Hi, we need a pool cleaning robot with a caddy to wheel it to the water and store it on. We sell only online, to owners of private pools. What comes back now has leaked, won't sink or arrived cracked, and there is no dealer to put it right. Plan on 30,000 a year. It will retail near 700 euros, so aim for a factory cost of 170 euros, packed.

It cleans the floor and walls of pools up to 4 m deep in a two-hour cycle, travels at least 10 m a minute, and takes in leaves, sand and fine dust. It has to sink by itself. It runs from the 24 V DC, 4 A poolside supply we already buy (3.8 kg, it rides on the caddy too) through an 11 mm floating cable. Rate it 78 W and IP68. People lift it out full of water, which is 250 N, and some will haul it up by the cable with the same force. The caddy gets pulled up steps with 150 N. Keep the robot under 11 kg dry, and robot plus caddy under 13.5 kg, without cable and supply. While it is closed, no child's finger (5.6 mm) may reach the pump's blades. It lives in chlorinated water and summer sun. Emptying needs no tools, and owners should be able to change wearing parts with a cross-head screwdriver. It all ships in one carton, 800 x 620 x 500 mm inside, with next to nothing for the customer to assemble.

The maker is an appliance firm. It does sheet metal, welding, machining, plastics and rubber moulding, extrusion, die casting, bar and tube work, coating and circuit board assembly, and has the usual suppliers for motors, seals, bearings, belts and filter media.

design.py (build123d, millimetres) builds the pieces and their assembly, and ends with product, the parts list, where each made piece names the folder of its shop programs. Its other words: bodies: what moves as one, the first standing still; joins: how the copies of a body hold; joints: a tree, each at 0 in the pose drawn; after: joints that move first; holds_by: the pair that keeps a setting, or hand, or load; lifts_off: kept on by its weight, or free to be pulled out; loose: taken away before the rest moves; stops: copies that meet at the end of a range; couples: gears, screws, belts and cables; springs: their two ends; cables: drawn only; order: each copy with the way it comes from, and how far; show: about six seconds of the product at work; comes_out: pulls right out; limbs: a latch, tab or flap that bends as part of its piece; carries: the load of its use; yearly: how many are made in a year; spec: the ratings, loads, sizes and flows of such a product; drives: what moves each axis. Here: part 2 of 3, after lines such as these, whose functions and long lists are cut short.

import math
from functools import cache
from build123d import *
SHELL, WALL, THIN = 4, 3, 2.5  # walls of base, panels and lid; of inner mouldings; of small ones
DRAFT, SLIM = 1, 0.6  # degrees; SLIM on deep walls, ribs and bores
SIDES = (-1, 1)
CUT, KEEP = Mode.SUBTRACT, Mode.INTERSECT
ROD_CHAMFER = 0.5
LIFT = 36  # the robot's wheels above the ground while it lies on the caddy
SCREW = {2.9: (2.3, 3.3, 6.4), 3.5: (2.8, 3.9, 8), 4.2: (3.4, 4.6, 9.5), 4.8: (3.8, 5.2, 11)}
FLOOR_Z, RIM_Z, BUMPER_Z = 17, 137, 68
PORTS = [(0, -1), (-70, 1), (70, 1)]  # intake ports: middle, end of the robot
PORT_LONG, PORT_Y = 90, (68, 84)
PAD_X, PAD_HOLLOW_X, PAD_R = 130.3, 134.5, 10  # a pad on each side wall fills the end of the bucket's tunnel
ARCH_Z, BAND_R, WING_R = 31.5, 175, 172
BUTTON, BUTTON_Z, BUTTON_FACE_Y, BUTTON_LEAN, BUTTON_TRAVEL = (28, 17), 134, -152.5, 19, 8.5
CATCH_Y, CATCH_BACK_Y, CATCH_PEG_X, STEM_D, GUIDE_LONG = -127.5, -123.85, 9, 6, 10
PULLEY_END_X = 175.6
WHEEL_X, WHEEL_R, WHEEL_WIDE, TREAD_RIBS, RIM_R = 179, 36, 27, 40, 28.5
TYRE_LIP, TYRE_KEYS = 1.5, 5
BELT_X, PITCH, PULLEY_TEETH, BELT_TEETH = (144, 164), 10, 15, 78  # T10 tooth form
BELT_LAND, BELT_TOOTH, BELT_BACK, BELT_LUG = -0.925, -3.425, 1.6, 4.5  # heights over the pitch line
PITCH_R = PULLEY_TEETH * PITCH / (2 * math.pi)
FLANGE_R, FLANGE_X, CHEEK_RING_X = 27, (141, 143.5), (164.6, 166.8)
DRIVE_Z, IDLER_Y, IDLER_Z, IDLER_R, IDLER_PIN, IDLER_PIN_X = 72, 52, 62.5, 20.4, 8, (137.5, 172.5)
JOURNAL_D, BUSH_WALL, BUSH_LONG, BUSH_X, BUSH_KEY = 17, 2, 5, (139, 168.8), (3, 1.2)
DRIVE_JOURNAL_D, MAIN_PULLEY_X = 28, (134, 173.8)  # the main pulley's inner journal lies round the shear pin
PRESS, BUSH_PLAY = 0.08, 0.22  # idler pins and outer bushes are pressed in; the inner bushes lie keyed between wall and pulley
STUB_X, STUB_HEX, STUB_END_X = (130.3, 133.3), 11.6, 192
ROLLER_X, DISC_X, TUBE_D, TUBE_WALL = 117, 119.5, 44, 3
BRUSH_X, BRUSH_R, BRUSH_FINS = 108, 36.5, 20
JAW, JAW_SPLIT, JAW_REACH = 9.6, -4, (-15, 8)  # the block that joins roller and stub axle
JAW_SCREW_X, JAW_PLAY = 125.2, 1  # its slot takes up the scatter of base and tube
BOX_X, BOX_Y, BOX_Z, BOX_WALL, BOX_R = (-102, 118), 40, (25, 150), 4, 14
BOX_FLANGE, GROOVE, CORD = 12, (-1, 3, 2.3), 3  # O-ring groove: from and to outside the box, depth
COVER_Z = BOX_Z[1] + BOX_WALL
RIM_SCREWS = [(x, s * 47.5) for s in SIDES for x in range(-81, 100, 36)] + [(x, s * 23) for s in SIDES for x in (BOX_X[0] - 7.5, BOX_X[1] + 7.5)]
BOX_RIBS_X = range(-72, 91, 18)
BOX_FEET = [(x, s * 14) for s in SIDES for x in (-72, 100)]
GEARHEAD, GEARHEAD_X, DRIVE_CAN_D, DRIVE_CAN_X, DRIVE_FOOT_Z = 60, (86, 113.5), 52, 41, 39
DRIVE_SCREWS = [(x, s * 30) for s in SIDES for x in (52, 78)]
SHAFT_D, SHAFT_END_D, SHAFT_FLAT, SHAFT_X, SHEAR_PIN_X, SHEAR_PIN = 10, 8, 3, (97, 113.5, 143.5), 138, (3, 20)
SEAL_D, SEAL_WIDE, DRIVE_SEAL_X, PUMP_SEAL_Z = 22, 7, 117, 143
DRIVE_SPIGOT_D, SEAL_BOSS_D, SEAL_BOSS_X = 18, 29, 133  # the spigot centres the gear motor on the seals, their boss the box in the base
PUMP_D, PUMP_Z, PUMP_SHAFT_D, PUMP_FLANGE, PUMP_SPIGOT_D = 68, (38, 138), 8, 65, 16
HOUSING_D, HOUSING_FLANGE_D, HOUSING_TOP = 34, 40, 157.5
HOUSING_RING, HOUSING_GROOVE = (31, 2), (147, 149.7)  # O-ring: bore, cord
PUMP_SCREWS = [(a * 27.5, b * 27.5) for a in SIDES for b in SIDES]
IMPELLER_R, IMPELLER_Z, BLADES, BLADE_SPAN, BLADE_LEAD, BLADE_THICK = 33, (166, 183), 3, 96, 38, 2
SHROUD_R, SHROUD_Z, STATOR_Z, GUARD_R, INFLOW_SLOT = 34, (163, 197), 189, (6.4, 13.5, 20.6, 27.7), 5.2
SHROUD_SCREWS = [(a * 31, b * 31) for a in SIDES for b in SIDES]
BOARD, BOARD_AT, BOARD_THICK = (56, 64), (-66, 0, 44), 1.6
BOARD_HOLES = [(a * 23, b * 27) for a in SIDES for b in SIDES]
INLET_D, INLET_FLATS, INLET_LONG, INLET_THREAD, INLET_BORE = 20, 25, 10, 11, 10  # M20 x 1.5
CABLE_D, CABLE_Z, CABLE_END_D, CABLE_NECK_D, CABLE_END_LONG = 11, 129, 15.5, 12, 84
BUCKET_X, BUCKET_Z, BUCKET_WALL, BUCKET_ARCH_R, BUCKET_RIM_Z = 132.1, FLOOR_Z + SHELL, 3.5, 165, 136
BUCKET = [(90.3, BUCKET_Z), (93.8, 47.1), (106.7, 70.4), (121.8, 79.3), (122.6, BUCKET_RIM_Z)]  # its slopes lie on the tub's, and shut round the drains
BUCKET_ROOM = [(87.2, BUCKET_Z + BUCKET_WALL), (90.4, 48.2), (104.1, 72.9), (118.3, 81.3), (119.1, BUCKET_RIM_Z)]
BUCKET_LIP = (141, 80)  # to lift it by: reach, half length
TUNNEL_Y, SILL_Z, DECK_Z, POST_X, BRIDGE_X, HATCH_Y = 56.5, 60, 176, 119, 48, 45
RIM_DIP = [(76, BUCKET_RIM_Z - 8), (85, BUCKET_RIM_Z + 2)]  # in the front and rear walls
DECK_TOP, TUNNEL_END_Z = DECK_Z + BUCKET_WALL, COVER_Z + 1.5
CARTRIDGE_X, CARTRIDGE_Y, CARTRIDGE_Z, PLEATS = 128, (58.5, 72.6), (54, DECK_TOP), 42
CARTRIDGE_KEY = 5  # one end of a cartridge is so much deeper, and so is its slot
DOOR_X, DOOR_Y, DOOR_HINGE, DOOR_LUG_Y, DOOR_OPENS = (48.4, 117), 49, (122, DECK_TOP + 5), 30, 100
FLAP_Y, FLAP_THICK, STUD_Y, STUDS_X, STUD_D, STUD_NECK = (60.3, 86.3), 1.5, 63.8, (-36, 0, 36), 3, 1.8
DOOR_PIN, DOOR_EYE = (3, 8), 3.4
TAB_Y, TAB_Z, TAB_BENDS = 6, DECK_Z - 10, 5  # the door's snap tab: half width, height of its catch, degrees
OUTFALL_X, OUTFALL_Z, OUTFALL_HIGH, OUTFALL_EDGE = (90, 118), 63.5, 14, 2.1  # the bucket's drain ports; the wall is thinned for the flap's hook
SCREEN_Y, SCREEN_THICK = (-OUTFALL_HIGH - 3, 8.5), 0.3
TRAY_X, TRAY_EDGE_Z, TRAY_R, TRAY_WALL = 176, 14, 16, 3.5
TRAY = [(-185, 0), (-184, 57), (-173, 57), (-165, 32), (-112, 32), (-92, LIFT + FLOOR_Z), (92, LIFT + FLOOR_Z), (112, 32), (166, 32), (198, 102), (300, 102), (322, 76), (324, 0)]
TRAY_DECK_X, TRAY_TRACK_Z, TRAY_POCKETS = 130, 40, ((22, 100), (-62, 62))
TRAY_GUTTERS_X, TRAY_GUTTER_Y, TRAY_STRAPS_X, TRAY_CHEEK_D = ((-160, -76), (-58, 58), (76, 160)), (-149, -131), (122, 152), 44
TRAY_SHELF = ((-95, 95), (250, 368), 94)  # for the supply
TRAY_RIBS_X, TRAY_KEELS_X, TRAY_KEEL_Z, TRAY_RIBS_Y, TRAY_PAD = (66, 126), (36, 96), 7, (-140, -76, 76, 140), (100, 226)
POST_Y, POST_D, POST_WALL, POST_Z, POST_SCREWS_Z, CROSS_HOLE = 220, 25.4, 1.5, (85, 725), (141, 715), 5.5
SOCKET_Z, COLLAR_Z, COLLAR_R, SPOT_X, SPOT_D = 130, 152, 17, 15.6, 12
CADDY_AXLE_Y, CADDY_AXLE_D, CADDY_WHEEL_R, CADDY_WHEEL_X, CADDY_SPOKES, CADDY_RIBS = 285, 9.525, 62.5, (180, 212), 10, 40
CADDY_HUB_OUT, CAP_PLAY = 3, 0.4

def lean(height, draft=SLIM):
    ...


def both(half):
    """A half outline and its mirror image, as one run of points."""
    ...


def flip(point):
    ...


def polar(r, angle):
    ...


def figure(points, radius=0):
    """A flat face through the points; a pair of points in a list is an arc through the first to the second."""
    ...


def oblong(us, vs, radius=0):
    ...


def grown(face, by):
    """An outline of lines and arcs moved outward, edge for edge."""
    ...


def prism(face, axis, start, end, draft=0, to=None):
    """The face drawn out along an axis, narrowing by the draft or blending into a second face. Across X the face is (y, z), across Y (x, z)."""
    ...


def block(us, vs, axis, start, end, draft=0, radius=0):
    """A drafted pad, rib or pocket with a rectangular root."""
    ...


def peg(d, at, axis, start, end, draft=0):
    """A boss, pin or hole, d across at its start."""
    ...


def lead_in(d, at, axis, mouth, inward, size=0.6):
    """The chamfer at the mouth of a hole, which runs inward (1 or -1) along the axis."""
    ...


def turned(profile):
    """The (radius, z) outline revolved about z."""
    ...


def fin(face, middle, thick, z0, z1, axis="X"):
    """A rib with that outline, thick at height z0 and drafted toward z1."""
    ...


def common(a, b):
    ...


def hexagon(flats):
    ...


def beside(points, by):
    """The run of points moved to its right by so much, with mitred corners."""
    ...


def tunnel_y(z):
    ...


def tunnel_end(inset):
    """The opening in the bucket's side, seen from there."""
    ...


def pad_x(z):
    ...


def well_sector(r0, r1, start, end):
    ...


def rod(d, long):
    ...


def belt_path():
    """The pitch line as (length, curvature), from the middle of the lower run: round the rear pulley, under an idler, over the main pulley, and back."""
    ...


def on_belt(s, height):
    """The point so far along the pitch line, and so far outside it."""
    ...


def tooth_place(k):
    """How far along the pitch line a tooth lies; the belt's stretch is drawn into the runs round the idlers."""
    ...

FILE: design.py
@cache
def make_belt():
    """Cogs inside, two staggered rows of lugs outside; drawn as it lies on the pulleys, stretched 0.7%, which is its preload."""
    path = belt_path()
    loop, wide = sum(long for long, _ in path), BELT_X[1] - BELT_X[0]
    at = lambda s, height: on_belt(s % loop, height)
    marks = [sum(long for long, _ in path[:k + 1]) for k in range(len(path) - 1)]
    back = [at(marks[0], BELT_BACK), *([at((a + b) / 2, BELT_BACK), at(b, BELT_BACK)] if bend else at(b, BELT_BACK) for a, b, (_, bend) in zip(marks, marks[1:], path[1:]))]
    cogs = [at(tooth_place(k) + u, h) for k in range(BELT_TEETH) for u, h in ((-2.65, BELT_LAND), (-1.74, BELT_TOOTH), (1.74, BELT_TOOTH), (2.65, BELT_LAND))]
    lug = lambda k: figure([at(tooth_place(k) + u, h) for u, h in ((-4.4, BELT_BACK - 1), (4.4, BELT_BACK - 1), (3, BELT_LUG), (-3, BELT_LUG))])
    with BuildPart() as belt:
        extrude(Face(figure(back).outer_wire(), [figure(cogs).outer_wire()]), amount=wide, dir=(0, 0, 1))
        add([prism(lug(k), "Z", k % 2 * wide / 2, (1 + k % 2) * wide / 2) for k in range(BELT_TEETH)])
    return belt.part


def toothed(by):
    """The outline of a T10 pulley, 45.9 over the tips, with a gap on x."""
    tip, root, step = PITCH_R + BELT_LAND + by, PITCH_R + BELT_TOOTH - 0.3 + by, 360 / PULLEY_TEETH
    floor, mouth = 4.9 - 2.5 * by, 7.7 - 2.5 * by  # half angles of a gap
    teeth = [p for k in range(PULLEY_TEETH) for p in (polar(root, k * step + floor), polar(tip, k * step + mouth), [polar(tip, (k + 0.5) * step), polar(tip, (k + 1) * step - mouth)], polar(root, (k + 1) * step - floor))]
    return figure(teeth)


def pulley_rim():
    """Toothed rim on a flange, with five ribs toward the hub."""
    end = BELT_X[1] + 0.6
    with BuildPart() as rim:
        add(turned([(0, FLANGE_X[0]), (FLANGE_R, FLANGE_X[0]), (FLANGE_R, FLANGE_X[1] - 0.8), (PITCH_R - 0.5, FLANGE_X[1]), (0, FLANGE_X[1])]))
        add(prism(toothed(0.1), "Z", FLANGE_X[1], end, to=toothed(-0.1)))
        add(peg(2 * PITCH_R - 12.4, (0, 0), "Z", FLANGE_X[1], end + 1, -DRAFT), mode=CUT)
        with PolarLocations(0, 5, 36):
            add(block((6.8, PITCH_R - 5), (-1, 1), "Z", FLANGE_X[1], end - 3, SLIM))
    return rim.part


def stub_hex(start, end, play=0):
    """The stub axle's hexagon, which tapers outward."""
    flats = lambda x: STUB_HEX + play - 2 * lean(x - STUB_X[1], 0.52)
    return prism(hexagon(flats(start)), "Z", start, end, to=hexagon(flats(end)))


@cache
def make_axle_pulley():
    with BuildPart() as pulley:
        add(pulley_rim())
        add(turned([(0, STUB_X[1]), (JOURNAL_D / 2 - 0.6, STUB_X[1]), (JOURNAL_D / 2 - 0.07, STUB_X[1] + 0.6), (JOURNAL_D / 2, FLANGE_X[0]), (JOURNAL_D / 2 + 0.22, FLANGE_X[1]), (JOURNAL_D / 2 - 0.08, PULLEY_END_X - 0.6), (JOURNAL_D / 2 - 0.7, PULLEY_END_X), (0, PULLEY_END_X)]))
        add(stub_hex(STUB_X[1] - 1, WHEEL_X, 0.15), mode=CUT)
    return pulley.part


def make_pulley_cheek():
    """The pulley's outer flange: a loose ring between teeth and bush, which comes off to free the belt."""
    (low, top), bore = CHEEK_RING_X, JOURNAL_D / 2 + 0.17
    with BuildPart() as cheek:
        add(turned([(bore, low), (PITCH_R - 0.5, low), (FLANGE_R, low + 0.8), (FLANGE_R, top), (bore, top)]))
    return cheek.part


def make_main_pulley():
    """It runs in two bushes, which take the belt's pull; the shaft floats in its bore and only turns it, by the shear pin in a slot."""
    (d, long), (low, end), r, small = SHEAR_PIN, MAIN_PULLEY_X, DRIVE_JOURNAL_D / 2, JOURNAL_D / 2
    with BuildPart() as pulley:
        add(pulley_rim())
        add(turned([(r - 2.4, low), (r - 0.6, low), (r - 0.07, low + 0.6), (r, FLANGE_X[0]), (r - 2.6, FLANGE_X[0])]))
        add(turned([(0, FLANGE_X[1]), (small + 0.22, FLANGE_X[1]), (small - 0.08, end - 0.6), (small - 0.7, end), (0, end)]))
        add(block((-d / 2 - WALL, d / 2 + WALL), (1.6 - r, r - 1.6), "Z", FLANGE_X[0], low, DRAFT))
        add(peg(SHAFT_D + 1.3, (0, 0), "Z", low - 1, end + 1, 0.52), mode=CUT)
        slot = lambda by, start, stop, draft: block((-d / 2 - by, d / 2 + by), (-long / 2 - 0.7, long / 2 + 0.7), "Z", start, stop, draft)
        add(slot(0.2, low - 1, FLANGE_X[0], SLIM), mode=CUT)
        add(slot(1.2, low - 0.2, low + 1.6, 35), mode=CUT)
    return pulley.part


def make_idler():
    """A plain roller; its one flange faces inward."""
    low, end, hub, bore = FLANGE_X[0], BELT_X[1] + 1, BELT_X[0] + 2.3, IDLER_PIN / 2 + 0.12
    with BuildPart() as idler:
        add(turned([(IDLER_R - 2.4, low), (IDLER_R + 3.5, low), (IDLER_R + 3.5, FLANGE_X[1] - 0.8), (IDLER_R + 0.1, FLANGE_X[1]), (IDLER_R - 0.1, end), (IDLER_R - 2.3, end), (IDLER_R - 2.5, hub + THIN),
                    (bore + 2.7, hub + THIN), (bore + 2.5, end), (bore, end), (bore + 0.17, hub), (IDLER_R - 2.5, hub)]))
    return idler.part


def flanged_bush(journal):
    """Plain bearing, keyed in its seat; the flange lies on z = 0, and the pulley keeps it there."""
    bore, r, (wide, high) = journal / 2 + 0.15, journal / 2 + BUSH_WALL, BUSH_KEY
    seat = r + PRESS / 2
    with BuildPart() as bush:
        add(turned([(bore + 0.5, 1.8), (r + 3.5, 1.8), (r + 3.5, 0), (seat, 0), (seat, 0.6 - BUSH_LONG), (seat - 0.5, -BUSH_LONG - 0.4), (bore, -BUSH_LONG - 0.4), (bore + 0.06, 1.3)]))
        add(block((r - 1, r + high - 0.15), (0.15 - wide / 2, wide / 2 - 0.15), "Z", 0, 1 - BUSH_LONG, DRAFT))
    return bush.part


def make_bush():
    return flanged_bush(JOURNAL_D)


def make_drive_bush():
    return flanged_bush(DRIVE_JOURNAL_D)


@cache
def make_stub_axle():
    pilot, tip = SCREW[4.2][0], DISC_X + JAW_PLAY
    with BuildPart() as stub:
        add(peg(34, (0, 0), "Z", *STUB_X))
        add(stub_hex(STUB_X[1], STUB_END_X))
        add(block((JAW_REACH[0], JAW_SPLIT), (-JAW / 2 - 0.6, JAW / 2 + 0.6), "Z", STUB_X[0], tip, DRAFT))
        add([block((JAW_SPLIT - 3, JAW_REACH[1] + 2), (s * (JAW / 2 + 0.1), s * (JAW / 2 + 2.9)), "Z", STUB_X[0], tip, DRAFT) for s in SIDES])
        add(peg(6.4, (0, 0), "Z", STUB_X[0] - 0.01, STUB_END_X - 24, DRAFT), mode=CUT)
        add(block((JAW_REACH[0] + 2.2, -7.4), (-2.7, 2.7), "Z", STUB_X[1] + 0.1, STUB_X[0] - 1.5, DRAFT, 1), mode=CUT)  # cores out the jaw's root
        add(peg(SCREW[4.8][0] + 0.2, (0, 0), "Z", STUB_END_X + 1, STUB_END_X - 21, SLIM), mode=CUT)
        add(peg(pilot, (0, JAW_SCREW_X), "X", JAW_REACH[0] - 1, JAW_SPLIT + 0.5), mode=CUT)
    return stub.part


def make_roller_end():
    plug, r, seat = TUBE_D / 2 - TUBE_WALL - 0.05, SCREW[4.2][1] / 2 - 0.1, JAW_SCREW_X - JAW_PLAY
    slot = figure([(-r, seat), [(0, seat - r), (r, seat)], (r + 0.1, STUB_X[0]), (-r - 0.1, STUB_X[0])])
    with BuildPart() as end:
        add(turned([(0, ROLLER_X), (plug - 2.5, ROLLER_X), (plug - 2.3, ROLLER_X - 14), (plug - 0.8, ROLLER_X - 14), (plug - 0.12, ROLLER_X - 13), (plug, ROLLER_X), (TUBE_D / 2 + 3, ROLLER_X), (TUBE_D / 2 + 3, DISC_X), (0, DISC_X)]))
        add(block((JAW_SPLIT, JAW_REACH[1]), (-JAW / 2, JAW / 2), "Z", DISC_X, STUB_X[0] - JAW_PLAY, SLIM))
        add(prism(slot, "X", JAW_SPLIT - 1, JAW_REACH[1] + 1), mode=CUT)
    return end.part


def make_roller_tube():
    with BuildPart() as tube:
        with BuildSketch():
            Circle(TUBE_D / 2)
            Circle(TUBE_D / 2 - TUBE_WALL, mode=CUT)
        extrude(amount=ROLLER_X, both=True)
    return tube.part


@cache
def make_brush():
    """A soft finned sleeve, stretched over the tube."""
    core = TUBE_D / 2 + 4
    with BuildPart() as brush:
        with BuildSketch():
            Circle(core)
            with PolarLocations(0, BRUSH_FINS, 180 / BRUSH_FINS):
                add(figure([(core - 1, -2.1), (BRUSH_R - 1.2, -1.2), [(BRUSH_R, 0), (BRUSH_R - 1.2, 1.2)], (core - 1, 2.1)]))
            Circle(TUBE_D / 2 - 0.55, mode=CUT)
        extrude(amount=BRUSH_X, both=True)
    return brush.part


def tyre_keys(by):
    """Ribs on the wheel's rim; they snap into closed pockets of the tyre."""
    return [Rot(0, 0, 360 * k / TYRE_KEYS) * block((RIM_R - 1.5, RIM_R + 1 + by), (-1.2 - by, 1.2 + by), "Z", TYRE_LIP, 11.5 + by, DRAFT) for k in range(TYRE_KEYS)]


@cache
def make_tyre():
    """Ribbed tread, a cone, and a ring that fends off the wall; it is stretched 2.5% over the rim."""
    body = WHEEL_R - 3.8
    rib = lambda tip, half: oblong((RIM_R + 1, tip), (-half, half))
    with BuildPart() as tyre:
        add(turned([(RIM_R - 0.7, 0), (body + 0.2, 0), (body, 15.5), (24, 22.5), (22.5, WHEEL_WIDE), (19.6, WHEEL_WIDE), (19.3, 20.5), (RIM_R - 1, 13.5)]))
        tread = prism(rib(WHEEL_R, 1.6), "Z", 0, 15, to=rib(WHEEL_R - 0.2, 1.4))
        shoulder = prism(rib(WHEEL_R - 0.2, 1.4), "Z", 15, 20.6, to=oblong((RIM_R - 4, RIM_R + 0.5), (-1, 1)))
        with PolarLocations(0, TREAD_RIBS):
            add(tread + shoulder)
        add(tyre_keys(0.1), mode=CUT)
    return tyre.part


@cache
def make_wheel():
    seat, top, hub = STUB_END_X - WHEEL_X + 0.5, WHEEL_WIDE - 3, PULLEY_END_X - WHEEL_X
    with BuildPart() as wheel:
        add(turned([(RIM_R, TYRE_LIP), (RIM_R - 0.3, 12.9), (19.3, 20.4), (8.3, 20.4), (8.1, top), (6.1, top), (6, seat + WALL), (2.6, seat + WALL), (2.6, seat), (0, seat), (0, hub), (8.1, hub), (8.5, 17.7),
                    (18.3, 17.7), (RIM_R - 3, 11.5), (RIM_R - 2.6, TYRE_LIP)]))
        add(tyre_keys(0))
        add(Pos(0, 0, -WHEEL_X) * stub_hex(PULLEY_END_X - 1, WHEEL_X + seat, 0.15), mode=CUT)
        with PolarLocations(0, 3):
            add(prism(well_sector(10.5, 17, -40, 40), "Z", 16, 22), mode=CUT)
    return wheel.part


def make_wheel_cap():
    """A soft plug, 0.6 larger than its hole."""
    with BuildPart() as cap:
        add(turned([(4.9, -6), (5.7, -6), (6.33, -4.6), (6.4, 0), (8, 0), (8, 1), [(4.8, 2.3), (1.5, 2.8)], (0, 2.8), (0, 1), (1.5, 1), (4.7, 0)]))
    return cap.part


# ---------------------------------------------------------------- motor unit

def box_plan(by):
    """The motor box from above, so far outside its rim."""
    by += lean(BOX_Z[1] - BOX_Z[0])
    return oblong((BOX_X[0] - by, BOX_X[1] + by), (-BOX_Y - by, BOX_Y + by), BOX_R + by)


def box_flange(by=0):
    return oblong((BOX_X[0] - BOX_FLANGE - by, BOX_X[1] + BOX_FLANGE + by), (-BOX_Y - BOX_FLANGE - by, BOX_Y + BOX_FLANGE + by), BOX_R + 6 + by)


def box_skin(inset, top):
    at = lambda z: box_plan(-inset - lean(BOX_Z[1] - z))
    return prism(at(BOX_Z[0] + inset), "Z", BOX_Z[0] + inset, top, to=at(top))


def board_holes():
    return [(BOARD_AT[0] + x, BOARD_AT[1] + y) for x, y in BOARD_HOLES]


@cache
def make_motor_box():
    low, top = BOX_Z
    floor, drive = low + BOX_WALL, (0, DRIVE_Z)
    with BuildPart() as box:
        add(box_skin(0, top))
        add(prism(box_flange(), "Z", top, top - BOX_WALL, to=box_flange(-0.1)))
        add(prism(box_plan(BOX_WALL), "Z", top - BOX_WALL + 0.2, top - 2 * BOX_WALL, to=box_plan(-0.3)))  # a haunch under the groove
        add([peg(SCREW[3.5][2], at, "Z", top - 1, top - 16, DRAFT) for at in RIM_SCREWS])
        add([peg(SEAL_BOSS_D, drive, "X", BOX_X[1] - 1, SEAL_BOSS_X - 0.8, DRAFT), peg(SEAL_BOSS_D - 0.6, drive, "X", SEAL_BOSS_X - 0.8, SEAL_BOSS_X, 40)])
        rib = lambda s: figure([(s * y, z) for y, z in ((BOX_Y - 2, top - 2), (BOX_Y + 11.6, top - 2), (BOX_Y + 10.3, low + 9), (BOX_Y - 2, low + 1))])
        add([fin(rib(s), x, 3.6, top - 1, low) for s in SIDES for x in BOX_RIBS_X])  # the long walls bear 0.5 bar
        add(box_skin(BOX_WALL, top + 1), mode=CUT)
        add(prism(box_plan(GROOVE[1] - 1.5), "Z", top - GROOVE[2], top + 1) - prism(box_plan(GROOVE[0] - 1.5), "Z", top - 5, top + 2), mode=CUT)
        add(turned([(12, floor - 1), (15.4, floor - 1), (15.2, PUMP_Z[0] - 0.5), (13.1, PUMP_Z[0] - 0.5), (12.2, PUMP_Z[0] - 4)]))  # steadies the pump motor's foot
        # blind bosses: from below for the base, from above for gear motor and board
        add([peg(SCREW[4.2][2] + 0.5, at, "Z", floor - 1, DRIVE_FOOT_Z, DRAFT) for at in BOX_FEET])
        add([peg(SCREW[3.5][2], at, "Z", floor - 1, DRIVE_FOOT_Z, DRAFT) for at in DRIVE_SCREWS])
        add([peg(SCREW[2.9][2] + 0.4, at, "Z", floor - 1, BOARD_AT[2], DRAFT) for at in board_holes()])
        add([*(peg(SCREW[4.2][0] + 0.1, at, "Z", low - 1, DRIVE_FOOT_Z - THIN, 0.7) for at in BOX_FEET),
             *(peg(SCREW[3.5][0] + 0.05, at, "Z", DRIVE_FOOT_Z + 1, floor - 1, 0.7) for at in DRIVE_SCREWS),
             *(peg(SCREW[2.9][0] + 0.05, at, "Z", BOARD_AT[2] + 1, floor + 1, 0.7) for at in board_holes()),
             *(peg(SCREW[3.5][0] + 0.05, at, "Z", top + 1, top - 13.5, 0.7) for at in RIM_SCREWS)], mode=CUT)
        # seat of two 10 x 22 x 7 shaft seals and of the gear motor's spigot; hole for the M20 inlet
        add([peg(SEAL_D - 0.45, drive, "X", DRIVE_SEAL_X, SEAL_BOSS_X + 1, -0.52), peg(DRIVE_SPIGOT_D + 0.1, drive, "X", BOX_X[1] - 6, DRIVE_SEAL_X + 1)], mode=CUT)
        add(lead_in(SEAL_D - 0.2, drive, "X", SEAL_BOSS_X, -1), mode=CUT)
        add(peg(INLET_D + 0.3, (0, CABLE_Z), "X", BOX_X[0] + 5, BOX_X[0] - 3, -SLIM), mode=CUT)
    return box.part


@cache
def make_box_cover():
    low, r = BOX_Z[1], HOUSING_D / 2
    pilot, clear, boss = SCREW[3.5]
    with BuildPart() as cover:
        add(prism(box_flange(), "Z", low, COVER_Z, to=box_flange(-0.1)))
        add(prism(box_plan(-BOX_WALL - 0.3), "Z", low, low - 2.5) - prism(box_plan(-BOX_WALL - 2.8), "Z", low + 1, low - 4))  # pilot
        add(peg(HOUSING_D + 7.5, (0, 0), "Z", low, PUMP_SEAL_Z, DRAFT))
        add([*(peg(boss, at, "Z", low, PUMP_Z[1], DRAFT) for at in PUMP_SCREWS), *(peg(boss, at, "Z", COVER_Z, SHROUD_Z[0], DRAFT) for at in SHROUD_SCREWS)])
        add([block(xs, (y - 1.3, y + 1.3), "Z", COVER_Z, COVER_Z + 5, DRAFT) for xs in ((BOX_X[0] - 0.5, -42), (42, BOX_X[1] + 0.5)) for y in (-30, -10, 10, 30)])
        add(prism(box_plan(0.9), "Z", COVER_Z, COVER_Z + 6.5, to=box_plan(0.75)) - prism(box_plan(-1.9), "Z", COVER_Z - 1, COVER_Z + 7.5, to=box_plan(-1.7)))  # stiffens the rim over the O-ring
        add([*(peg(pilot + 0.05, at, "Z", PUMP_Z[1] - 1, low + 0.5, 0.7) for at in PUMP_SCREWS), *(peg(pilot + 0.05, at, "Z", SHROUD_Z[0] + 1, COVER_Z - 1.5, 0.7) for at in SHROUD_SCREWS),
             *(peg(clear, at, "Z", low - 1, COVER_Z + 1) for at in RIM_SCREWS)], mode=CUT)
        # bore for the seal housing, with a lead-in for its O-ring
        add(turned([(0, PUMP_SEAL_Z - 1), (r + 1.2, PUMP_SEAL_Z - 1), (r + 0.14, PUMP_SEAL_Z + 2), (r + 0.04, COVER_Z + 1), (0, COVER_Z + 1)]), mode=CUT)
    return cover.part


def make_seal_housing():
    """Brass, from the pump motor's face into the pump's inflow: it carries the motor's heat to the water, and its bore holds
    the motor's spigot in line with two 8 x 22 x 7 shaft seals."""
    face, top, (low, high), c = PUMP_Z[1], HOUSING_TOP, HOUSING_GROOVE, ROD_CHAMFER
    r, flange, root, seat, bore = HOUSING_D / 2, HOUSING_FLANGE_D / 2, HOUSING_RING[0] / 2, SEAL_D / 2, PUMP_SPIGOT_D / 2 + 0.025
    with BuildPart() as housing:
        add(turned([(bore + c, face), (flange - c, face), (flange, face + c), (flange, PUMP_SEAL_Z), (r, PUMP_SEAL_Z), (r, low), (root, low), (root, high), (r, high), (r, top - 1), (r - 1, top),
                    (seat + c, top), (seat, top - 1), (seat, PUMP_SEAL_Z), (bore, PUMP_SEAL_Z), (bore, face + c)]))
    return housing.part


def make_housing_ring():
    bore, cord = HOUSING_RING
    with BuildPart() as ring:
        Torus((bore + cord) / 2, cord / 2)
    return ring.part


def make_o_ring():
    """Lies round the rim, drawn at the cord's full height."""
    wide = CORD * CORD / GROOVE[2] * math.pi / 4 + 0.5
    middle = (GROOVE[0] + GROOVE[1]) / 2 - 1.5
    with BuildPart() as ring:
        with BuildSketch():
            add(box_plan(middle + wide / 2))
            add(box_plan(middle - wide / 2), mode=CUT)
        extrude(amount=CORD)
        fillet(ring.faces().filter_by(Plane.XY).edges(), CORD / 2 - 0.1)
    return ring.part


def shaft_seal(d):
    """Radial lip seal, DIN 3760 type A; the sprung lip faces +z, the water."""
    r, h, w = d / 2, (SEAL_D - d) / 2, SEAL_WIDE
    ring = [(0.93, 0), (1, 0.1), (1, 0.9), (0.93, 1), (0.76, 1), (0.72, 0.95), (0.72, 0.28)]
    lip = [(0.3, 0.28), (0.25, 0.42), (0.3, 0.56), (0.3, 0.76), (0.36, 0.8), (0.36, 0.88), (0.3, 0.95), (0.23, 0.95), (0, 0.72), (0.205, 0.28), (0.22, 0)]
    with BuildPart() as seal:
        add(turned([*((r + a * h, b * w) for a, b in ring), *((r + a * w, b * w) for a, b in lip)]))
    return seal.part


def d_shaft(d, flat, start, end):
    return peg(d, (0, 0), "Z", start, end) - block((flat, d), (-d, d), "Z", min(start, end) - 1, max(start, end) + 1)


def make_gear_motor():
    """Foot-mounted, with a spigot round its hollow output; its two tags stand at the rear, toward the board."""
    half = GEARHEAD / 2
    with BuildPart() as motor:
        add(block((-half, half), (DRIVE_Z - half, DRIVE_Z + half), "X", *GEARHEAD_X, 0, 5))
        add(peg(DRIVE_CAN_D, (0, DRIVE_Z), "X", DRIVE_CAN_X, GEARHEAD_X[0]))
        add([peg(DRIVE_SPIGOT_D, (0, DRIVE_Z), "X", GEARHEAD_X[1], DRIVE_SEAL_X - 0.7), peg(DRIVE_SPIGOT_D, (0, DRIVE_Z), "X", DRIVE_SEAL_X - 0.7, DRIVE_SEAL_X - 0.2, 45)])
        add(block((DRIVE_CAN_X + 5, GEARHEAD_X[1] - 8), (-half - 4.3, half + 4.3), "Z", DRIVE_FOOT_Z, DRIVE_Z - half, 0, 4))
        add([block((DRIVE_CAN_X - 4, DRIVE_CAN_X + 1), (y - 0.4, y + 0.4), "Z", DRIVE_Z + 10, DRIVE_Z + 14) for y in (-20, -15)])
        add([peg(SCREW[3.5][1], at, "Z", DRIVE_FOOT_Z - 1, DRIVE_Z - half + 1) for at in DRIVE_SCREWS], mode=CUT)
        add(peg(14.1, (0, DRIVE_Z), "X", SHAFT_X[0] - 4.1, DRIVE_SEAL_X), mode=CUT)
    return motor.part


def make_gear_motor_output():
    with BuildPart() as sleeve:
        add(peg(14, (0, 0), "Z", SHAFT_X[0] - 4, GEARHEAD_X[1]))
        add([d_shaft(SHAFT_END_D + 0.05, SHAFT_FLAT + 0.03, SHAFT_X[0] - 1, GEARHEAD_X[1] + 1), lead_in(SHAFT_END_D + 0.05, (0, 0), "Z", GEARHEAD_X[1], -1, 0.3)], mode=CUT)
    return sleeve.part


def make_output_shaft():
    """Its flat drives, retaining compound keeps it in the gear motor, and its seal land is plunge ground."""
    start, shoulder, end = SHAFT_X
    r, small = SHAFT_D / 2, SHAFT_END_D / 2
    with BuildPart() as shaft:
        add(turned([(0, start), (small - 0.5, start), (small, start + 0.5), (small, shoulder), (r, shoulder), (r, end - 2), (r - 0.75, end), (0, end)]))
        add(block((SHAFT_FLAT, r + 1), (-r, r), "Z", start - 1, shoulder), mode=CUT)
        add(peg(SHEAR_PIN[0] - 0.02, (0, SHEAR_PIN_X), "Y", -r - 1, r + 1), mode=CUT)
    return shaft.part


def dowel(d, long):
    """ISO 2338."""
    with BuildPart() as pin:
        Cylinder(d / 2, long, align=(Align.CENTER, Align.CENTER, Align.MIN))
        chamfer(pin.edges().filter_by(GeomType.CIRCLE), 0.1 * d)
    return pin.part


def make_pump_motor():
    """Flange-mounted, shaft up; its two tags stand low on the can, toward the board."""
    low, face = PUMP_Z
    with BuildPart() as motor:
        add(turned([(0, low - 4), (12, low - 4), (13, low), (PUMP_D / 2 - 2, low), (PUMP_D / 2, low + 2), (PUMP_D / 2, face - WALL), (PUMP_SPIGOT_D / 2, face - WALL), (PUMP_SPIGOT_D / 2, face + 2), (0, face + 2)]))
        add(block((-PUMP_FLANGE / 2, PUMP_FLANGE / 2), (-PUMP_FLANGE / 2, PUMP_FLANGE / 2), "Z", face - WALL, face, 0, 4))
        add([block((-PUMP_D / 2 - 3, -PUMP_D / 2 + 4), (y - 0.4, y + 0.4), "Z", low + 28, low + 32) for y in (6, 11)])
        add([peg(SCREW[3.5][1], at, "Z", face - WALL - 1, face + 1) for at in PUMP_SCREWS], mode=CUT)
        add(peg(PUMP_SHAFT_D + 0.1, (0, 0), "Z", low - 0.1, face + 3), mode=CUT)
    return motor.part


def make_pump_shaft():
    low, top = IMPELLER_Z
    with BuildPart() as shaft:
        add(peg(PUMP_SHAFT_D, (0, 0), "Z", PUMP_Z[0], low))
        add(d_shaft(PUMP_SHAFT_D, SHAFT_FLAT + 0.2, low, top - WALL))
        add(peg(4, (0, 0), "Z", top, top - WALL - 11), mode=CUT)
    return shaft.part


def blade(r0, r1, below, above, start=0, end=BLADE_SPAN):
    """A band along the blades' left-hand helix, which lifts water on a turn about +z; with no depth below, it reaches down to z = 0."""
    wires = []
    for k in range(9):
        angle = start + (end - start) * k / 8
        z = IMPELLER_Z[0] + 2 + BLADE_LEAD * angle / 360
        wires.append((Rot(0, 0, -angle) * Plane.XZ.location * oblong((r0, r1), (z - below if below else 0, z + above))).outer_wire())
    return Solid.make_loft(wires)


@cache
def make_impeller():
    low, top = IMPELLER_Z
    with BuildPart() as impeller:
        add(peg(14.2, (0, 0), "Z", low, top, DRAFT))
        root = common(blade(5, 9, 0, 0), peg(15.2, (0, 0), "Z", top, low, DRAFT))  # under a blade the hub is drafted the other way
        with PolarLocations(0, BLADES):
            add(blade(6, IMPELLER_R, BLADE_THICK / 2, BLADE_THICK / 2) + root)
        socket = lambda r: figure([(SHAFT_FLAT + r - 3.75, -2.42), (SHAFT_FLAT + r - 3.75, 2.42), [(-r, 0), (SHAFT_FLAT + r - 3.75, -2.42)]])
        add(prism(socket(4.2), "Z", low - 1, top - WALL, to=grown(socket(4.2), -0.15)), mode=CUT)
        add(peg(4.4, (0, 0), "Z", low, top + 1), mode=CUT)
    return impeller.part


@cache
def make_shroud():
    low, top = SHROUD_Z
    r, ring = SHROUD_R, low + WALL
    with BuildPart() as shroud:
        add(turned([(r + 0.8, ring), (r + 3, ring), (r + 2.4, top - 2), (r + 1.3, top), (r - 0.1, top), (r + 0.5, ring + 1)]))
        reach = math.hypot(*SHROUD_SCREWS[0])
        with PolarLocations(0, 4, 45):
            add(block((r + 0.9, reach + 5), (-6, 6), "Z", low, ring, 0, 2))
            add([fin(figure([(r + 1.5, ring), (reach + 4, ring), (r + 1.5, DECK_Z - 1)]), y, 1.8, ring, DECK_Z, "Y") for y in (-4.8, 4.8)])
        # a bar round the inflow keeps fingers out while the bucket is out; it lies outside the wall, so that the mould opens straight
        under, over = COVER_Z + INFLOW_SLOT, ring - INFLOW_SLOT
        with PolarLocations(0, 12, 15):
            add(fin(figure([(r + 3.4, under + 0.5), (r + 4.6, under + 0.5), (r + 4.4, ring + 0.5), (r + 2.2, ring + 4), (r + 2.6, ring + 1)]), 0, 1.8, under, ring + 5, "Y"))
        with PolarLocations(0, 4, 45):  # no hollow between bar and feet
            add(prism(well_sector(r + 3.4, r + 4.6, -10, 10), "Z", under + 0.5, low + 1))
        add(turned([(r + 3.3, under), (r + 4.7, under), (r + 4.8, over), (r + 3.2, over)]))
        with PolarLocations(0, 7):  # stator vanes
            add(block((GUARD_R[0] - 0.3, r + 1), (-1, 1), "Z", top, STATOR_Z, DRAFT))
        # hub and finger guard: no slot passes a child's finger of 5.6
        add([turned([(ring_r - 0.8, STATOR_Z), (ring_r + 0.8, STATOR_Z), (ring_r + 0.9, top), (ring_r - 0.9, top)]) for ring_r in GUARD_R])
        add(peg(2 * GUARD_R[0], (0, 0), "Z", top - 2, top))
        add([peg(SCREW[3.5][1], at, "Z", low - 1, ring + 0.5) for at in SHROUD_SCREWS], mode=CUT)
    return shroud.part


def make_board():
    with BuildPart() as board:
        with BuildSketch():
            RectangleRounded(*BOARD, 5)
            with Locations(*BOARD_HOLES):
                Circle(1.6, mode=CUT)
        extrude(amount=BOARD_THICK)
    return board.part

def relief_z():
    """From the motor box's wall to the base's pad, along the cable's end."""
    return pad_x(CABLE_Z) + BOX_X[0] - lean(CABLE_Z - BOX_Z[0])


def make_relief_plate():
    """A fork that snaps over the neck of the cable's end and lies on the base's wall, which so takes the cable's pull."""
    r = CABLE_NECK_D / 2
    with BuildPart() as plate:
        with BuildSketch():
            add(oblong((-r - 5, r + 5), (-24, 9), 2))
            Circle(r + 0.1, mode=CUT)
            add(figure(both([(1.5, -14), (1.5, -r + 1), (r - 0.4, 0), (r - 0.4, 3.5), (r + 1, 9.5)])), mode=CUT)
            with Locations((0, -19)):
                Circle(2.5, mode=CUT)
        extrude(amount=WALL)
    return plate.part


def nut_blank(flats, low, high):
    return common(prism(hexagon(flats), "Z", low, high), turned([(0, low), (0.52 * flats, low), (0.6 * flats, low + 1), (0.6 * flats, high - 1), (0.52 * flats, high), (0, high)]))


def make_inlet():
    """Bulkhead socket with two pins and a key in its mouth, and two tags behind; the sealing ring lies on z = 0."""
    r = INLET_D / 2
    with BuildPart() as inlet:
        add(turned([(0, -INLET_THREAD), (r - 0.7, -INLET_THREAD), (r, 0.7 - INLET_THREAD), (r, 0), (INLET_FLATS / 2, 0), (INLET_FLATS / 2, 1), (CABLE_END_D / 2, 1), (CABLE_END_D / 2, INLET_LONG), (0, INLET_LONG)]))
        add(nut_blank(INLET_FLATS, 1, 6.5))
        add([peg(INLET_BORE, (0, 0), "Z", -2, INLET_LONG + 1), lead_in(INLET_BORE, (0, 0), "Z", INLET_LONG, -1)], mode=CUT)
        add([*(peg(1.6, (s * 2.2, 0), "Z", -INLET_THREAD - 3, 5) for s in SIDES), block((-0.8, 0.8), (3.8, INLET_BORE / 2 + 1), "Z", -2, 2)])
    return inlet.part


def make_cable_end():
    """The plug that is moulded on the cable: a sealing nose, a neck for the relief plate and a tapered bend guard."""
    r, neck, nose, wall = CABLE_END_D / 2, CABLE_NECK_D / 2, INLET_BORE / 2 + 0.15, relief_z()
    with BuildPart() as end:
        add(turned([(0, -1.5), (nose - 0.8, -1.5), (nose, -0.5), (nose, INLET_LONG), (r, INLET_LONG), (r, wall - WALL - 0.1), (neck, wall - WALL - 0.1), (neck, wall + 0.3), (r, wall + 0.3),
                    (r, CABLE_END_LONG - 10), (CABLE_D / 2 + 0.8, CABLE_END_LONG), (0, CABLE_END_LONG)]))
        add([*(peg(1.6, (s * 2.2, 0), "Z", -2, 6) for s in SIDES), block((-0.9, 0.9), (3.7, r), "Z", -2, 2.5)], mode=CUT)
    return end.part


def make_inlet_nut():
    with BuildPart() as nut:
        add(nut_blank(INLET_FLATS + 1, 0, 6))
        add(peg(INLET_D, (0, 0), "Z", -1, 7), mode=CUT)
    return nut.part


def make_plug():
    """The cable's keyed two-pole plug for the supply; the cable leaves at z = 0."""
    with BuildPart() as plug:
        add(turned([(0, 0), (7, 0), (10, 26), (13, 28), (13, 48), (9.5, 48), (9.5, 58), (7.5, 58), (7.5, 47), (0, 47)]))
        add([peg(2.4, (s * 3.5, 0), "Z", 46, 56) for s in SIDES])
        add(block((-1, 1), (9, 10.8), "Z", 48, 58))
    return plug.part


def pan_screw(d, long, head, high, tip):
    """A pan head with a cross recess; the head's underside lies on z = 0."""
    with BuildPart() as screw:
        add(turned([(0, -long), (tip[0] / 2, -long), (d / 2, tip[1] - long), (d / 2, 0), (head / 2, 0), (head / 2, 0.5 * high), [(0.44 * head, 0.8 * high), (0.32 * head, high)], (0, high)]))
        with PolarLocations(0, 2, 0, 180):
            add(block((-0.27 * head, 0.27 * head), (-0.06 * head, 0.06 * head), "Z", 0.45 * high, high + 1), mode=CUT)
    return screw.part


@cache
def tapping(d, long):
    return pan_screw(d, long, 1.9 * d, 0.83 * d, (0.2 * d, 0.8 * d))


def machine_screw(d, long):
    head, high, pitch = {4: (8, 3.1, 0.7), 5: (9.5, 3.7, 0.8)}[d]
    return pan_screw(d, long, head, high, (0.77 * d, 0.7 * pitch))


def make_m5_nut():
    """ISO 7040, with a nylon insert."""
    with BuildPart() as nut:
        add(nut_blank(8, 0, 4.7))
        add(turned([(0, 4.7), (3.75, 4.7), (3.75, 5.6), (3.2, 6.2), (0, 6.2)]))
        add(peg(5, (0, 0), "Z", -1, 7), mode=CUT)
    return nut.part


def make_door_pin():
    """ISO 8746, drawn as driven; the head's underside lies on z = 0."""
    d, long = DOOR_PIN
    with BuildPart() as pin:
        add(turned([(0, -long), (0.38 * d, -long), (d / 2, 0.9 - long), (d / 2, 0), (2.6, 0), [(1.6, 1.3), (0.2, 1.8)], (0, 1.8)]))
    return pin.part


def make_washer():
    """ISO 7093, M3."""
    with BuildPart() as washer:
        add(turned([(1.6, 0), (4.5, 0), (4.5, 0.8), (1.6, 0.8)]))
    return washer.part


# ---------------------------------------------------------------- filter

def bucket_side():
    """The bucket seen from the side, with its arched top."""
    return figure([*both(BUCKET), [(0, ARCH_Z + BUCKET_ARCH_R), flip(BUCKET[-1])]])


def bucket_width(inset):
    x = BUCKET_X - inset
    return prism(figure(both([(x - lean(10), BUCKET_Z - 10), (x + lean(190), BUCKET_Z + 190)])), "Y", -150, 150)


def catch_channel(by):
    """The bucket's front wall steps back to pass the button's screw."""
    return block((-20 - by, 20 + by), (-140, CATCH_BACK_Y + BUTTON_TRAVEL + 5 + by), "Z", 60, 150, SLIM)


def bucket_room(inset=0):
    """Both troughs and the space over the deck; an inset moves it into the walls."""
    rim = BUCKET_ROOM[-1]
    trough = beside([(0, DECK_TOP), (tunnel_y(DECK_Z) + BUCKET_WALL, DECK_TOP), (TUNNEL_Y + BUCKET_WALL, BUCKET_Z + BUCKET_WALL), *BUCKET_ROOM, (140, rim[1])], inset)
    with BuildPart() as room:
        add(prism(figure(both([*trough[1:], (140, 215)])), "X", -140, 140))
        add(bucket_width(BUCKET_WALL - inset), mode=KEEP)
        add(common(catch_channel(BUCKET_WALL - inset), block((-50, 50), (-150, 0), "Z", 70, BUCKET_RIM_Z - inset)), mode=CUT)
    return room.part


def outfall_plane():
    """On the outside of the bucket's front slope, at the drain ports' upper edge; y runs up the slope, z outward."""
    (y0, z0), (y1, z1) = BUCKET[1:3]
    t = (OUTFALL_Z - z0) / (z1 - z0)
    return Plane((0, -y0 - t * (y1 - y0), OUTFALL_Z), x_dir=(1, 0, 0), z_dir=(0, z0 - z1, y0 - y1))


@cache
def make_bucket():
    deck, (reach, long) = DECK_TOP, BUCKET_LIP
    with BuildPart() as bucket:
        add(prism(bucket_side(), "X", -140, 140))
        add(bucket_width(0), mode=KEEP)
        band = prism(bucket_side(), "X", -150, 150) - prism(Pos(0, -THIN) * bucket_side(), "X", -150, 150)
        add([common(band, prism(figure([(s * BUCKET_X, -long), [(s * reach, 0), (s * BUCKET_X, long)]]), "Z", BUCKET_RIM_Z, 200)) for s in SIDES])
        add(catch_channel(0), mode=CUT)
        add(bucket_room(), mode=CUT)
        add([prism(figure(both(RIM_DIP)), "Y", end * 100, end * 130) for end in SIDES], mode=CUT)
        # the tunnel over the motor unit; the pads of the base's walls shut its ends
        inside = BUCKET_X - BUCKET_WALL + lean(DECK_Z - BUCKET_Z)
        ends = [block((s * inside, s * 150), (-80, 80), "Z", DECK_TOP, TUNNEL_END_Z - PAD_R - 1, SLIM) for s in SIDES]
        add(prism(figure(both([(tunnel_y(10), 10), (tunnel_y(DECK_Z), DECK_Z)])), "X", -140, 140) - ends, mode=CUT)
        add(prism(tunnel_end(0), "X", -140, 140), mode=CUT)
        # the tunnel's two windows, and guides for the cartridges
        edge = tunnel_y(DECK_Z) - 0.1
        add([block((-POST_X, POST_X), (s * edge, s * 70), "Z", SILL_Z, deck + 1, -SLIM) for s in SIDES], mode=CUT)
        for s in SIDES:
            guide = figure([(s * (CARTRIDGE_X - 6), BUCKET_Z + 1), (s * (BUCKET_X - 1), BUCKET_Z + 1), (s * (BUCKET_X + 0.4), 168), (s * (CARTRIDGE_X - 3.5), 168)])
            add([fin(guide, end * (CARTRIDGE_Y[1] + 3.2 + CARTRIDGE_KEY * (end == s)), 3.8, BUCKET_Z, 170, "Y") for end in SIDES])
        # deck: collar round the pump shroud, two hatches, catches and hinge lugs
        add(turned([(0, deck - 1), (SHROUD_R + 5.7, deck - 1), (SHROUD_R + 5.3, SHROUD_Z[1] - 0.5), (0, SHROUD_Z[1] - 0.5)]))
        add([peg(2 * SHROUD_R + 6.2, (0, 0), "Z", DECK_Z - 1, SHROUD_Z[1], DRAFT), lead_in(2 * SHROUD_R + 6, (0, 0), "Z", DECK_Z, 1, 3)], mode=CUT)
        add([block((s * BRIDGE_X, s * (DOOR_X[1] - 3)), (-HATCH_Y, HATCH_Y), "Z", DECK_Z - 1, deck + 1, 0, 2) for s in SIDES], mode=CUT)
        catch = lambda s: figure([(s * (BRIDGE_X + u), z) for u, z in ((-5, DECK_Z + 0.5), (-2.4, TAB_Z), (1.8, TAB_Z), (2, DECK_Z + 0.5))])
        add([fin(catch(s), 0, 2 * TAB_Y + 5, DECK_Z + 1, TAB_Z - 1, "Y") for s in SIDES])
        slot = lambda s: figure([(s * (BRIDGE_X + u), z) for u, z in ((-2.7, deck + 1), (-2.6, DECK_Z), (0, TAB_Z + 0.8), (0, TAB_Z - 0.5), (3, TAB_Z - 0.5), (3, deck + 1))])
        add([fin(slot(s), 0, 2 * TAB_Y + 0.8, deck + 2, TAB_Z - 1, "Y") for s in SIDES], mode=CUT)  # the cheeks that stay shut the slot beside the tab
        x, z = DOOR_HINGE
        lug = lambda s: figure([(s * (x - 4.2), deck - 1), (s * (x + 4.2), deck - 1), (s * (x + 4), z), [(s * x, z + 4), (s * (x - 4), z)]])
        add([fin(lug(s), end * DOOR_LUG_Y, 4, deck - 1, z + 5, "Y") for s in SIDES for end in SIDES])
        add([peg(DOOR_PIN[0] - 0.06, (s * x, z), "Y", -40, 40) for s in SIDES], mode=CUT)
        # floor: intake ports and stepped holes for the flaps' studs; drain ports
        floor = BUCKET_Z + BUCKET_WALL
        add([block((x - PORT_LONG / 2, x + PORT_LONG / 2), [end * y for y in PORT_Y], "Z", BUCKET_Z - 1, floor + 1, 0, 3) for x, end in PORTS], mode=CUT)
        add([peg(d, (x + u, end * STUD_Y), "Z", BUCKET_Z - 1, top) for x, end in PORTS for u in STUDS_X for d, top in ((STUD_D + 0.1, floor + 1), (STUD_D + 2.2, floor - STUD_NECK))], mode=CUT)
        port = figure([(-OUTFALL_HIGH, 1), (0, 1), (0, -OUTFALL_EDGE), (3.3, -OUTFALL_EDGE), (7.1, -OUTFALL_EDGE - 2), (-OUTFALL_HIGH, -OUTFALL_EDGE - 2)])
        add([outfall_plane().location * prism(port, "X", s * OUTFALL_X[0], s * OUTFALL_X[1]) for s in SIDES], mode=CUT)
    return bucket.part


def make_intake_flap():
    """A soft leaf that suction lifts; three barbed studs button it to the bucket's floor."""
    r = STUD_D / 2
    with BuildPart() as flap:
        with BuildSketch():
            add(oblong((-PORT_LONG / 2 - 3, PORT_LONG / 2 + 3), FLAP_Y, 2))
        extrude(amount=FLAP_THICK)
        with Locations(*((u, STUD_Y) for u in STUDS_X)):
            add(turned([(0, 0), (r, 0), (r, -STUD_NECK), (r + 0.6, -STUD_NECK), (r + 0.6, -STUD_NECK - 0.4), (r - 0.3, -STUD_NECK - 1.5), (0, -STUD_NECK - 1.5)]))
    return flap.part


def make_drain_flap():
    """A soft leaf whose channel hooks over the port's upper edge; two legs prop it on the lower edge."""
    wide = OUTFALL_X[1] - OUTFALL_X[0]
    with BuildPart() as flap:
        add(block((-wide / 2 - 2, wide / 2 + 2), (-OUTFALL_HIGH - 2.5, 3), "Z", 0, 1.2))
        add(prism(figure([(-1.3, 0.5), (-1.3, 0.1 - BUCKET_WALL), (3, 0.1 - BUCKET_WALL), (3, 0.3 - OUTFALL_EDGE), (0, -OUTFALL_EDGE - 0.1), (0, 0.5)]), "X", 0.3 - wide / 2, wide / 2 - 0.3))
        add([block((s * (wide / 2 - 1.8), s * (wide / 2 - 0.3)), (0.1 - OUTFALL_HIGH, -1), "Z", -1.2, 0.1 - BUCKET_WALL) for s in SIDES])
    return flap.part


def make_drain_screen():
    """Woven screen of 0.1 mesh inside a drain port: the water runs out and the dirt stays."""
    half = (OUTFALL_X[1] - OUTFALL_X[0]) / 2 + 3
    with BuildPart() as screen:
        with BuildSketch():
            add(oblong((-half, half), SCREEN_Y, 2))
        extrude(amount=SCREEN_THICK)
    return screen.part


def cartridge_seat():
    """A cartridge hangs on its lip, and leans with the tunnel's wall."""
    lip = Pos(0, DOOR_Y + 1.5, DECK_TOP)
    return lip * Rot(SLIM, 0, 0) * lip.inverse()


@cache
def make_cartridge_frame():
    """A rim with crossed ribs on the clean side, a lip that hangs it on the deck and covers the window's top, and a key at one end."""
    (near, far), (low, top), x = CARTRIDGE_Y, CARTRIDGE_Z, CARTRIDGE_X
    middle = (low + top) / 2
    with BuildPart() as frame:
        add(block((-x, x), (low, top + THIN), "Y", near, far, SLIM))
        add(block((THIN - x, x - THIN), (low + THIN, top), "Y", near + THIN, far + 1, -SLIM), mode=CUT)
        with BuildSketch(Plane.XZ.offset(1 - near)) as lights:
            add(oblong((8 - x, x - 8), (low + 8, top - 5)))
            with Locations((0, middle)):
                for angle in (0, 90, 25, -25):
                    Rectangle(300, 4, rotation=angle, mode=CUT)
        extrude(lights.sketch, amount=-THIN - 1.5, mode=CUT)
        add(block((-POST_X - 6, POST_X + 6), (top, top + THIN), "Y", near, DOOR_Y + 1.5, SLIM))
        add(block((x - 2.3, x - 0.2), (low + 0.2, top - 20), "Y", far, far + CARTRIDGE_KEY, SLIM))
    return frame.part


def make_pleats():
    (near, far), (low, top) = CARTRIDGE_Y, CARTRIDGE_Z
    x = CARTRIDGE_X - THIN - 0.3
    folds = [(x * (k / PLEATS - 1), (near + THIN, far - 3)[k % 2]) for k in range(2 * PLEATS + 1)]
    with BuildPart() as pleats:
        add(prism(figure([*folds, *((u, v + 2.8) for u, v in folds[::-1])]), "Z", low + THIN, top))
    return pleats.part


@cache
def make_door():
    """A grille in four fields, with two fingers that hold the cartridges down, a snap tab and a rib to lift it by."""
    low, (near, far), (x, z) = DECK_TOP, DOOR_X, DOOR_HINGE
    with BuildPart() as door:
        add(block(DOOR_X, (-DOOR_Y, DOOR_Y), "Z", low, low + WALL, DRAFT, 1))
        with Locations(((near + far) / 2, 0, low)), GridLocations(30, 44, 2, 2), GridLocations(0, 5, 1, 8):
            Box(27, 3, 3 * WALL, mode=CUT)
        finger = lambda s: figure([(s * (DOOR_Y - 4), low + 1), (s * (DOOR_Y + 0.5), low + 1), (s * (DOOR_Y + 0.5), low + THIN + 0.4), (s * (DOOR_Y + 16), low + THIN + 0.4), (s * (DOOR_Y + 16), low + 5.2), (s * (DOOR_Y - 2), low + 5.2)])
        add([prism(finger(s), "X", near + 2, near + 12) for s in SIDES])
        heel = polar((z - low) / math.sin(math.radians(DOOR_OPENS / 2)), DOOR_OPENS / 2)  # stops the open door on the deck
        ear = figure([(far - 4, low + 1), (x, z - 4), [(x + 2.9, z - 2.8), (x + 4.3, z)], (x + heel[0], z + heel[1]), (x - 1, z + 4.2), (far - 4, low + WALL + 1)])
        blank = prism(figure([(-1.35, low), (1.35, low), (1.5, z), (1.35, z + 6), (-1.35, z + 6), (-1.5, z)]), "X", far - 5, x + 6)
        add([Pos(0, s * (DOOR_LUG_Y - 3.8), 0) * common(prism(ear, "Y", -2, 2), blank) for s in SIDES])
        add(peg(DOOR_EYE, (x, z), "Y", -40, 40), mode=CUT)
        add(block((near + 2, near + 4.4), (-13, 13), "Z", low + 1, low + WALL + 8, DRAFT))
        catch = TAB_Z - 0.1
        tab = figure([(near + 0.05, low + 1), (near - 0.2, catch), (near - 1.05, catch - 0.6), (near - 1.05, catch - 1.1), (near + 0.2, catch - 3), (near + 0.9, catch - 3), (near + 1.25, low + 1)])  # a firm pull rides over its 55 degree ramp
        add(fin(tab, 0, 2 * TAB_Y, low + 2, catch - 4, "Y"))
    return door.part


def make_door_mesh():
    """A flat sheet of the pleats' own medium, so that what passes a door is filtered as finely."""
    with BuildPart() as mesh:
        with BuildSketch():
            add(oblong((DOOR_X[0] + 3.5, DOOR_X[1] - 4), (1 - HATCH_Y, HATCH_Y - 1), 2))
        extrude(amount=0.5)
    return mesh.part


# ---------------------------------------------------------------- caddy

@cache
def tray_skin(inset):
    """The tray's outside, or with an inset the hollow under it."""
    (front, _), (rear, _) = TRAY[0], TRAY[-1]
    (xs, ys, shelf_z), deck = TRAY_SHELF, LIFT + FLOOR_Z
    side = beside([(front - 0.25, -10), *TRAY[1:-1], (rear + 0.25, -10)], inset)
    with BuildPart() as skin:
        add(prism(figure(side, 0 if inset else 4), "X", -TRAY_X - 5, TRAY_X + 5))
        add(block((inset - TRAY_X, TRAY_X - inset), (front - 0.6 + inset, rear + 0.6 - inset), "Z", -12, 130, DRAFT, TRAY_R - inset), mode=KEEP)
        add(block((xs[0] + inset, xs[1] - inset), (ys[0], ys[1] - inset), "Z", -5, shelf_z - inset, 2, 14 - inset))
        add(block((inset - 32, 32 - inset), (POST_Y - 27 + inset, POST_Y + 32 - inset), "Z", 60, SOCKET_Z - inset, 3, 16 - inset))
        add([peg(34 - 2 * inset, (s * TRAY_PAD[0], TRAY_PAD[1]), "Z", 90, 116 - inset, 4) for s in SIDES])
        # tracks for the belts, two pockets in the deck, and the supply's slot
        add([block((s * (TRAY_DECK_X + 8 - inset), s * (TRAY_X - 5 + 3 * inset)), (-125, 125), "Z", TRAY_TRACK_Z - inset, deck + 1, -3) for s in SIDES], mode=CUT)
        (x0, x1), (y0, y1) = TRAY_POCKETS
        add([block((s * (x0 + 5 - inset), s * (x1 - 5 + inset)), (y0 - inset, y1 + inset), "Z", deck - 14 - inset, deck + 1, -15, 8 + inset) for s in SIDES], mode=CUT)
        # three gutters under the brush, and two shallow bands over the raised rear
        (y0, y1), (x0, x1), trough, rise = TRAY_GUTTER_Y, TRAY_STRAPS_X, TRAY[3][1], TRAY[-3][1]
        add([block((a - inset, b + inset), (y0 - inset, y1 + inset), "Z", trough - 5 - inset, trough + 1, -10, 5 + inset) for a, b in TRAY_GUTTERS_X], mode=CUT)
        add([block((s * (x0 - inset), s * (x1 + inset)), (190, 315), "Z", rise - 2 - inset, rise + 1, -20) for s in SIDES], mode=CUT)
        add(block((-52 - inset, 52 + inset), (322 - inset, 348 + inset), "Z", shelf_z - 12 - inset, shelf_z + 1, -5, 6 + inset), mode=CUT)
    return skin.part


def tray_foot(rise=0):
    """What lies under the tray's lower edge: it stands on the two ends of its front lip."""
    x, rear = TRAY_X, TRAY[-1][0]
    lip = figure([(-x - 40, -40), (x + 40, -40), (x + 40, TRAY_EDGE_Z + rise), (x - 1, TRAY_EDGE_Z + rise), [(x - 7, 4 + rise), (x - 18, rise)], (x - 40, rise), [(0, 6 + rise), (40 - x, rise)],
                  (18 - x, rise), [(7 - x, 4 + rise), (1 - x, TRAY_EDGE_Z + rise)], (-x - 40, TRAY_EDGE_Z + rise)])
    with BuildPart() as foot:
        add(prism(lip, "Y", -260, 440))
        add(prism(figure([(-172, -30), (440, -30), (440, 64 + rise), (rear + 6, 64 + rise), (rear - 24, TRAY_EDGE_Z + 2 + rise), (-160, TRAY_EDGE_Z + 2 + rise)]), "X", -x - 40, x + 40))
    return foot.part


def cross_hole(z):
    """For a screw through the post, with a spot face at each end."""
    return [peg(CROSS_HOLE, (POST_Y, z), "X", -20, 20), *(peg(SPOT_D, (POST_Y, z), "X", s * SPOT_X, s * 20) for s in SIDES)]


def stop_hole():
    _, (_, rear), shelf_z = TRAY_SHELF
    return peg(7, (0, shelf_z + 10), "Y", rear - 6, rear - 12, DRAFT)


def post_bore(start, end):
    return peg(POST_D + 0.15, (0, POST_Y), "Z", start, end, -0.52)


@cache
def make_tray():
    axle, (_, shelf_y, shelf_z) = (CADDY_AXLE_Y, CADDY_WHEEL_R), TRAY_SHELF
    rest = CADDY_WHEEL_R + CADDY_AXLE_D / 2 + 0.1
    with BuildPart() as tray:
        add(tray_skin(0))
        add(tray_foot() - block((-TRAY_DECK_X, TRAY_DECK_X), (-165, 200), "Z", TRAY_KEEL_Z - 2, 30), mode=CUT)
        with BuildPart(mode=Mode.PRIVATE) as hollow:  # ribs stay standing in it; the rear ones lie on the axle
            add(tray_skin(TRAY_WALL))
            rib = lambda *rear: figure([(-200, 22), (-160, 22), (-140, TRAY_KEEL_Z), (160, TRAY_KEEL_Z), *rear, (rear[-1][0], 150), (-200, 150)])
            add([*(fin(rib((220, rest), (380, rest)), s * x, 3.6, 105, 5) for s in SIDES for x in TRAY_RIBS_X), fin(rib((205, 92)), 0, 4.2, 135, 5),
                 *(fin(rib((204, 92), (206, 104)), s * x, 3.6, 105, 5) for s in SIDES for x in TRAY_KEELS_X),
                 *(block((-200, 200), (y - 1.4, y + 1.4), "Z", 60, 24, SLIM) for y in TRAY_RIBS_Y), block((-TRAY_RIBS_X[0] - 0.7, TRAY_RIBS_X[0] + 0.7), (POST_Y - 1.7, POST_Y + 1.7), "Z", 150, POST_Z[0] - 1, SLIM),
                 peg(POST_D + 8, (0, POST_Y), "Z", SOCKET_Z, POST_Z[0] - WALL, SLIM)], mode=CUT)
        add(hollow.part, mode=CUT)
        add(peg(2 * COLLAR_R + 0.4, (0, POST_Y), "Z", SOCKET_Z - 1, COLLAR_Z, DRAFT))
        add(post_bore(POST_Z[0], COLLAR_Z + 1), mode=CUT)
        add(cross_hole(POST_SCREWS_Z[0]), mode=CUT)
        add(block((-16, 16), (shelf_y[1] - 11, shelf_y[1] - 7.5), "Z", shelf_z - 1, shelf_z + 18, DRAFT))  # stop for the supply
        add(stop_hole(), mode=CUT)
        for s in SIDES:
            add(peg(TRAY_CHEEK_D, axle, "X", s * (TRAY_X - 3), s * (TRAY_X + 0.4), 3))
            add(peg(CADDY_AXLE_D + 8, axle, "X", s * (TRAY_X - 3), s * (CADDY_WHEEL_X[0] - CAP_PLAY), 3))
            add(peg(CADDY_AXLE_D + 0.1, axle, "X", s * (TRAY_X - 8), s * CADDY_WHEEL_X[0], -SLIM), mode=CUT)
    return tray.part


@cache
def make_caddy_wheel():
    half, r, bore = (CADDY_WHEEL_X[1] - CADDY_WHEEL_X[0]) / 2, CADDY_WHEEL_R - 2, CADDY_AXLE_D / 2 + 0.12
    out = half + CADDY_HUB_OUT
    with BuildPart() as wheel:
        add(turned([(bore, 0), (bore + 0.17, -half), (bore + 3.8, -half), (bore + 4.1, -1.5), (r - 2.3, -1.5), (r - 2, -half), (r - 0.3, -half), (r, 0), (r - 0.3, half), (r - 2, half), (r - 2.3, 1.5),
                    (bore + 4.1, 1.5), (bore + 3.8, out), (bore + 0.2, out)]))
        with PolarLocations(0, CADDY_SPOKES):
            add([block((bore + 2, r - 1), (-1.2, 1.2), "Z", 0, s * (half - 2), DRAFT) for s in SIDES])
        with PolarLocations(0, CADDY_RIBS):
            add(block((r - 1.2, CADDY_WHEEL_R), (-2, 2), "Z", 0, half - 0.5, SLIM) + block((r - 1.2, CADDY_WHEEL_R), (-2, 2), "Z", 0, 0.5 - half, SLIM))
    return wheel.part


def caddy_axle_half():
    return CADDY_WHEEL_X[1] + CADDY_HUB_OUT + CAP_PLAY + 4.6


def make_caddy_axle():
    return rod(CADDY_AXLE_D, 2 * caddy_axle_half())
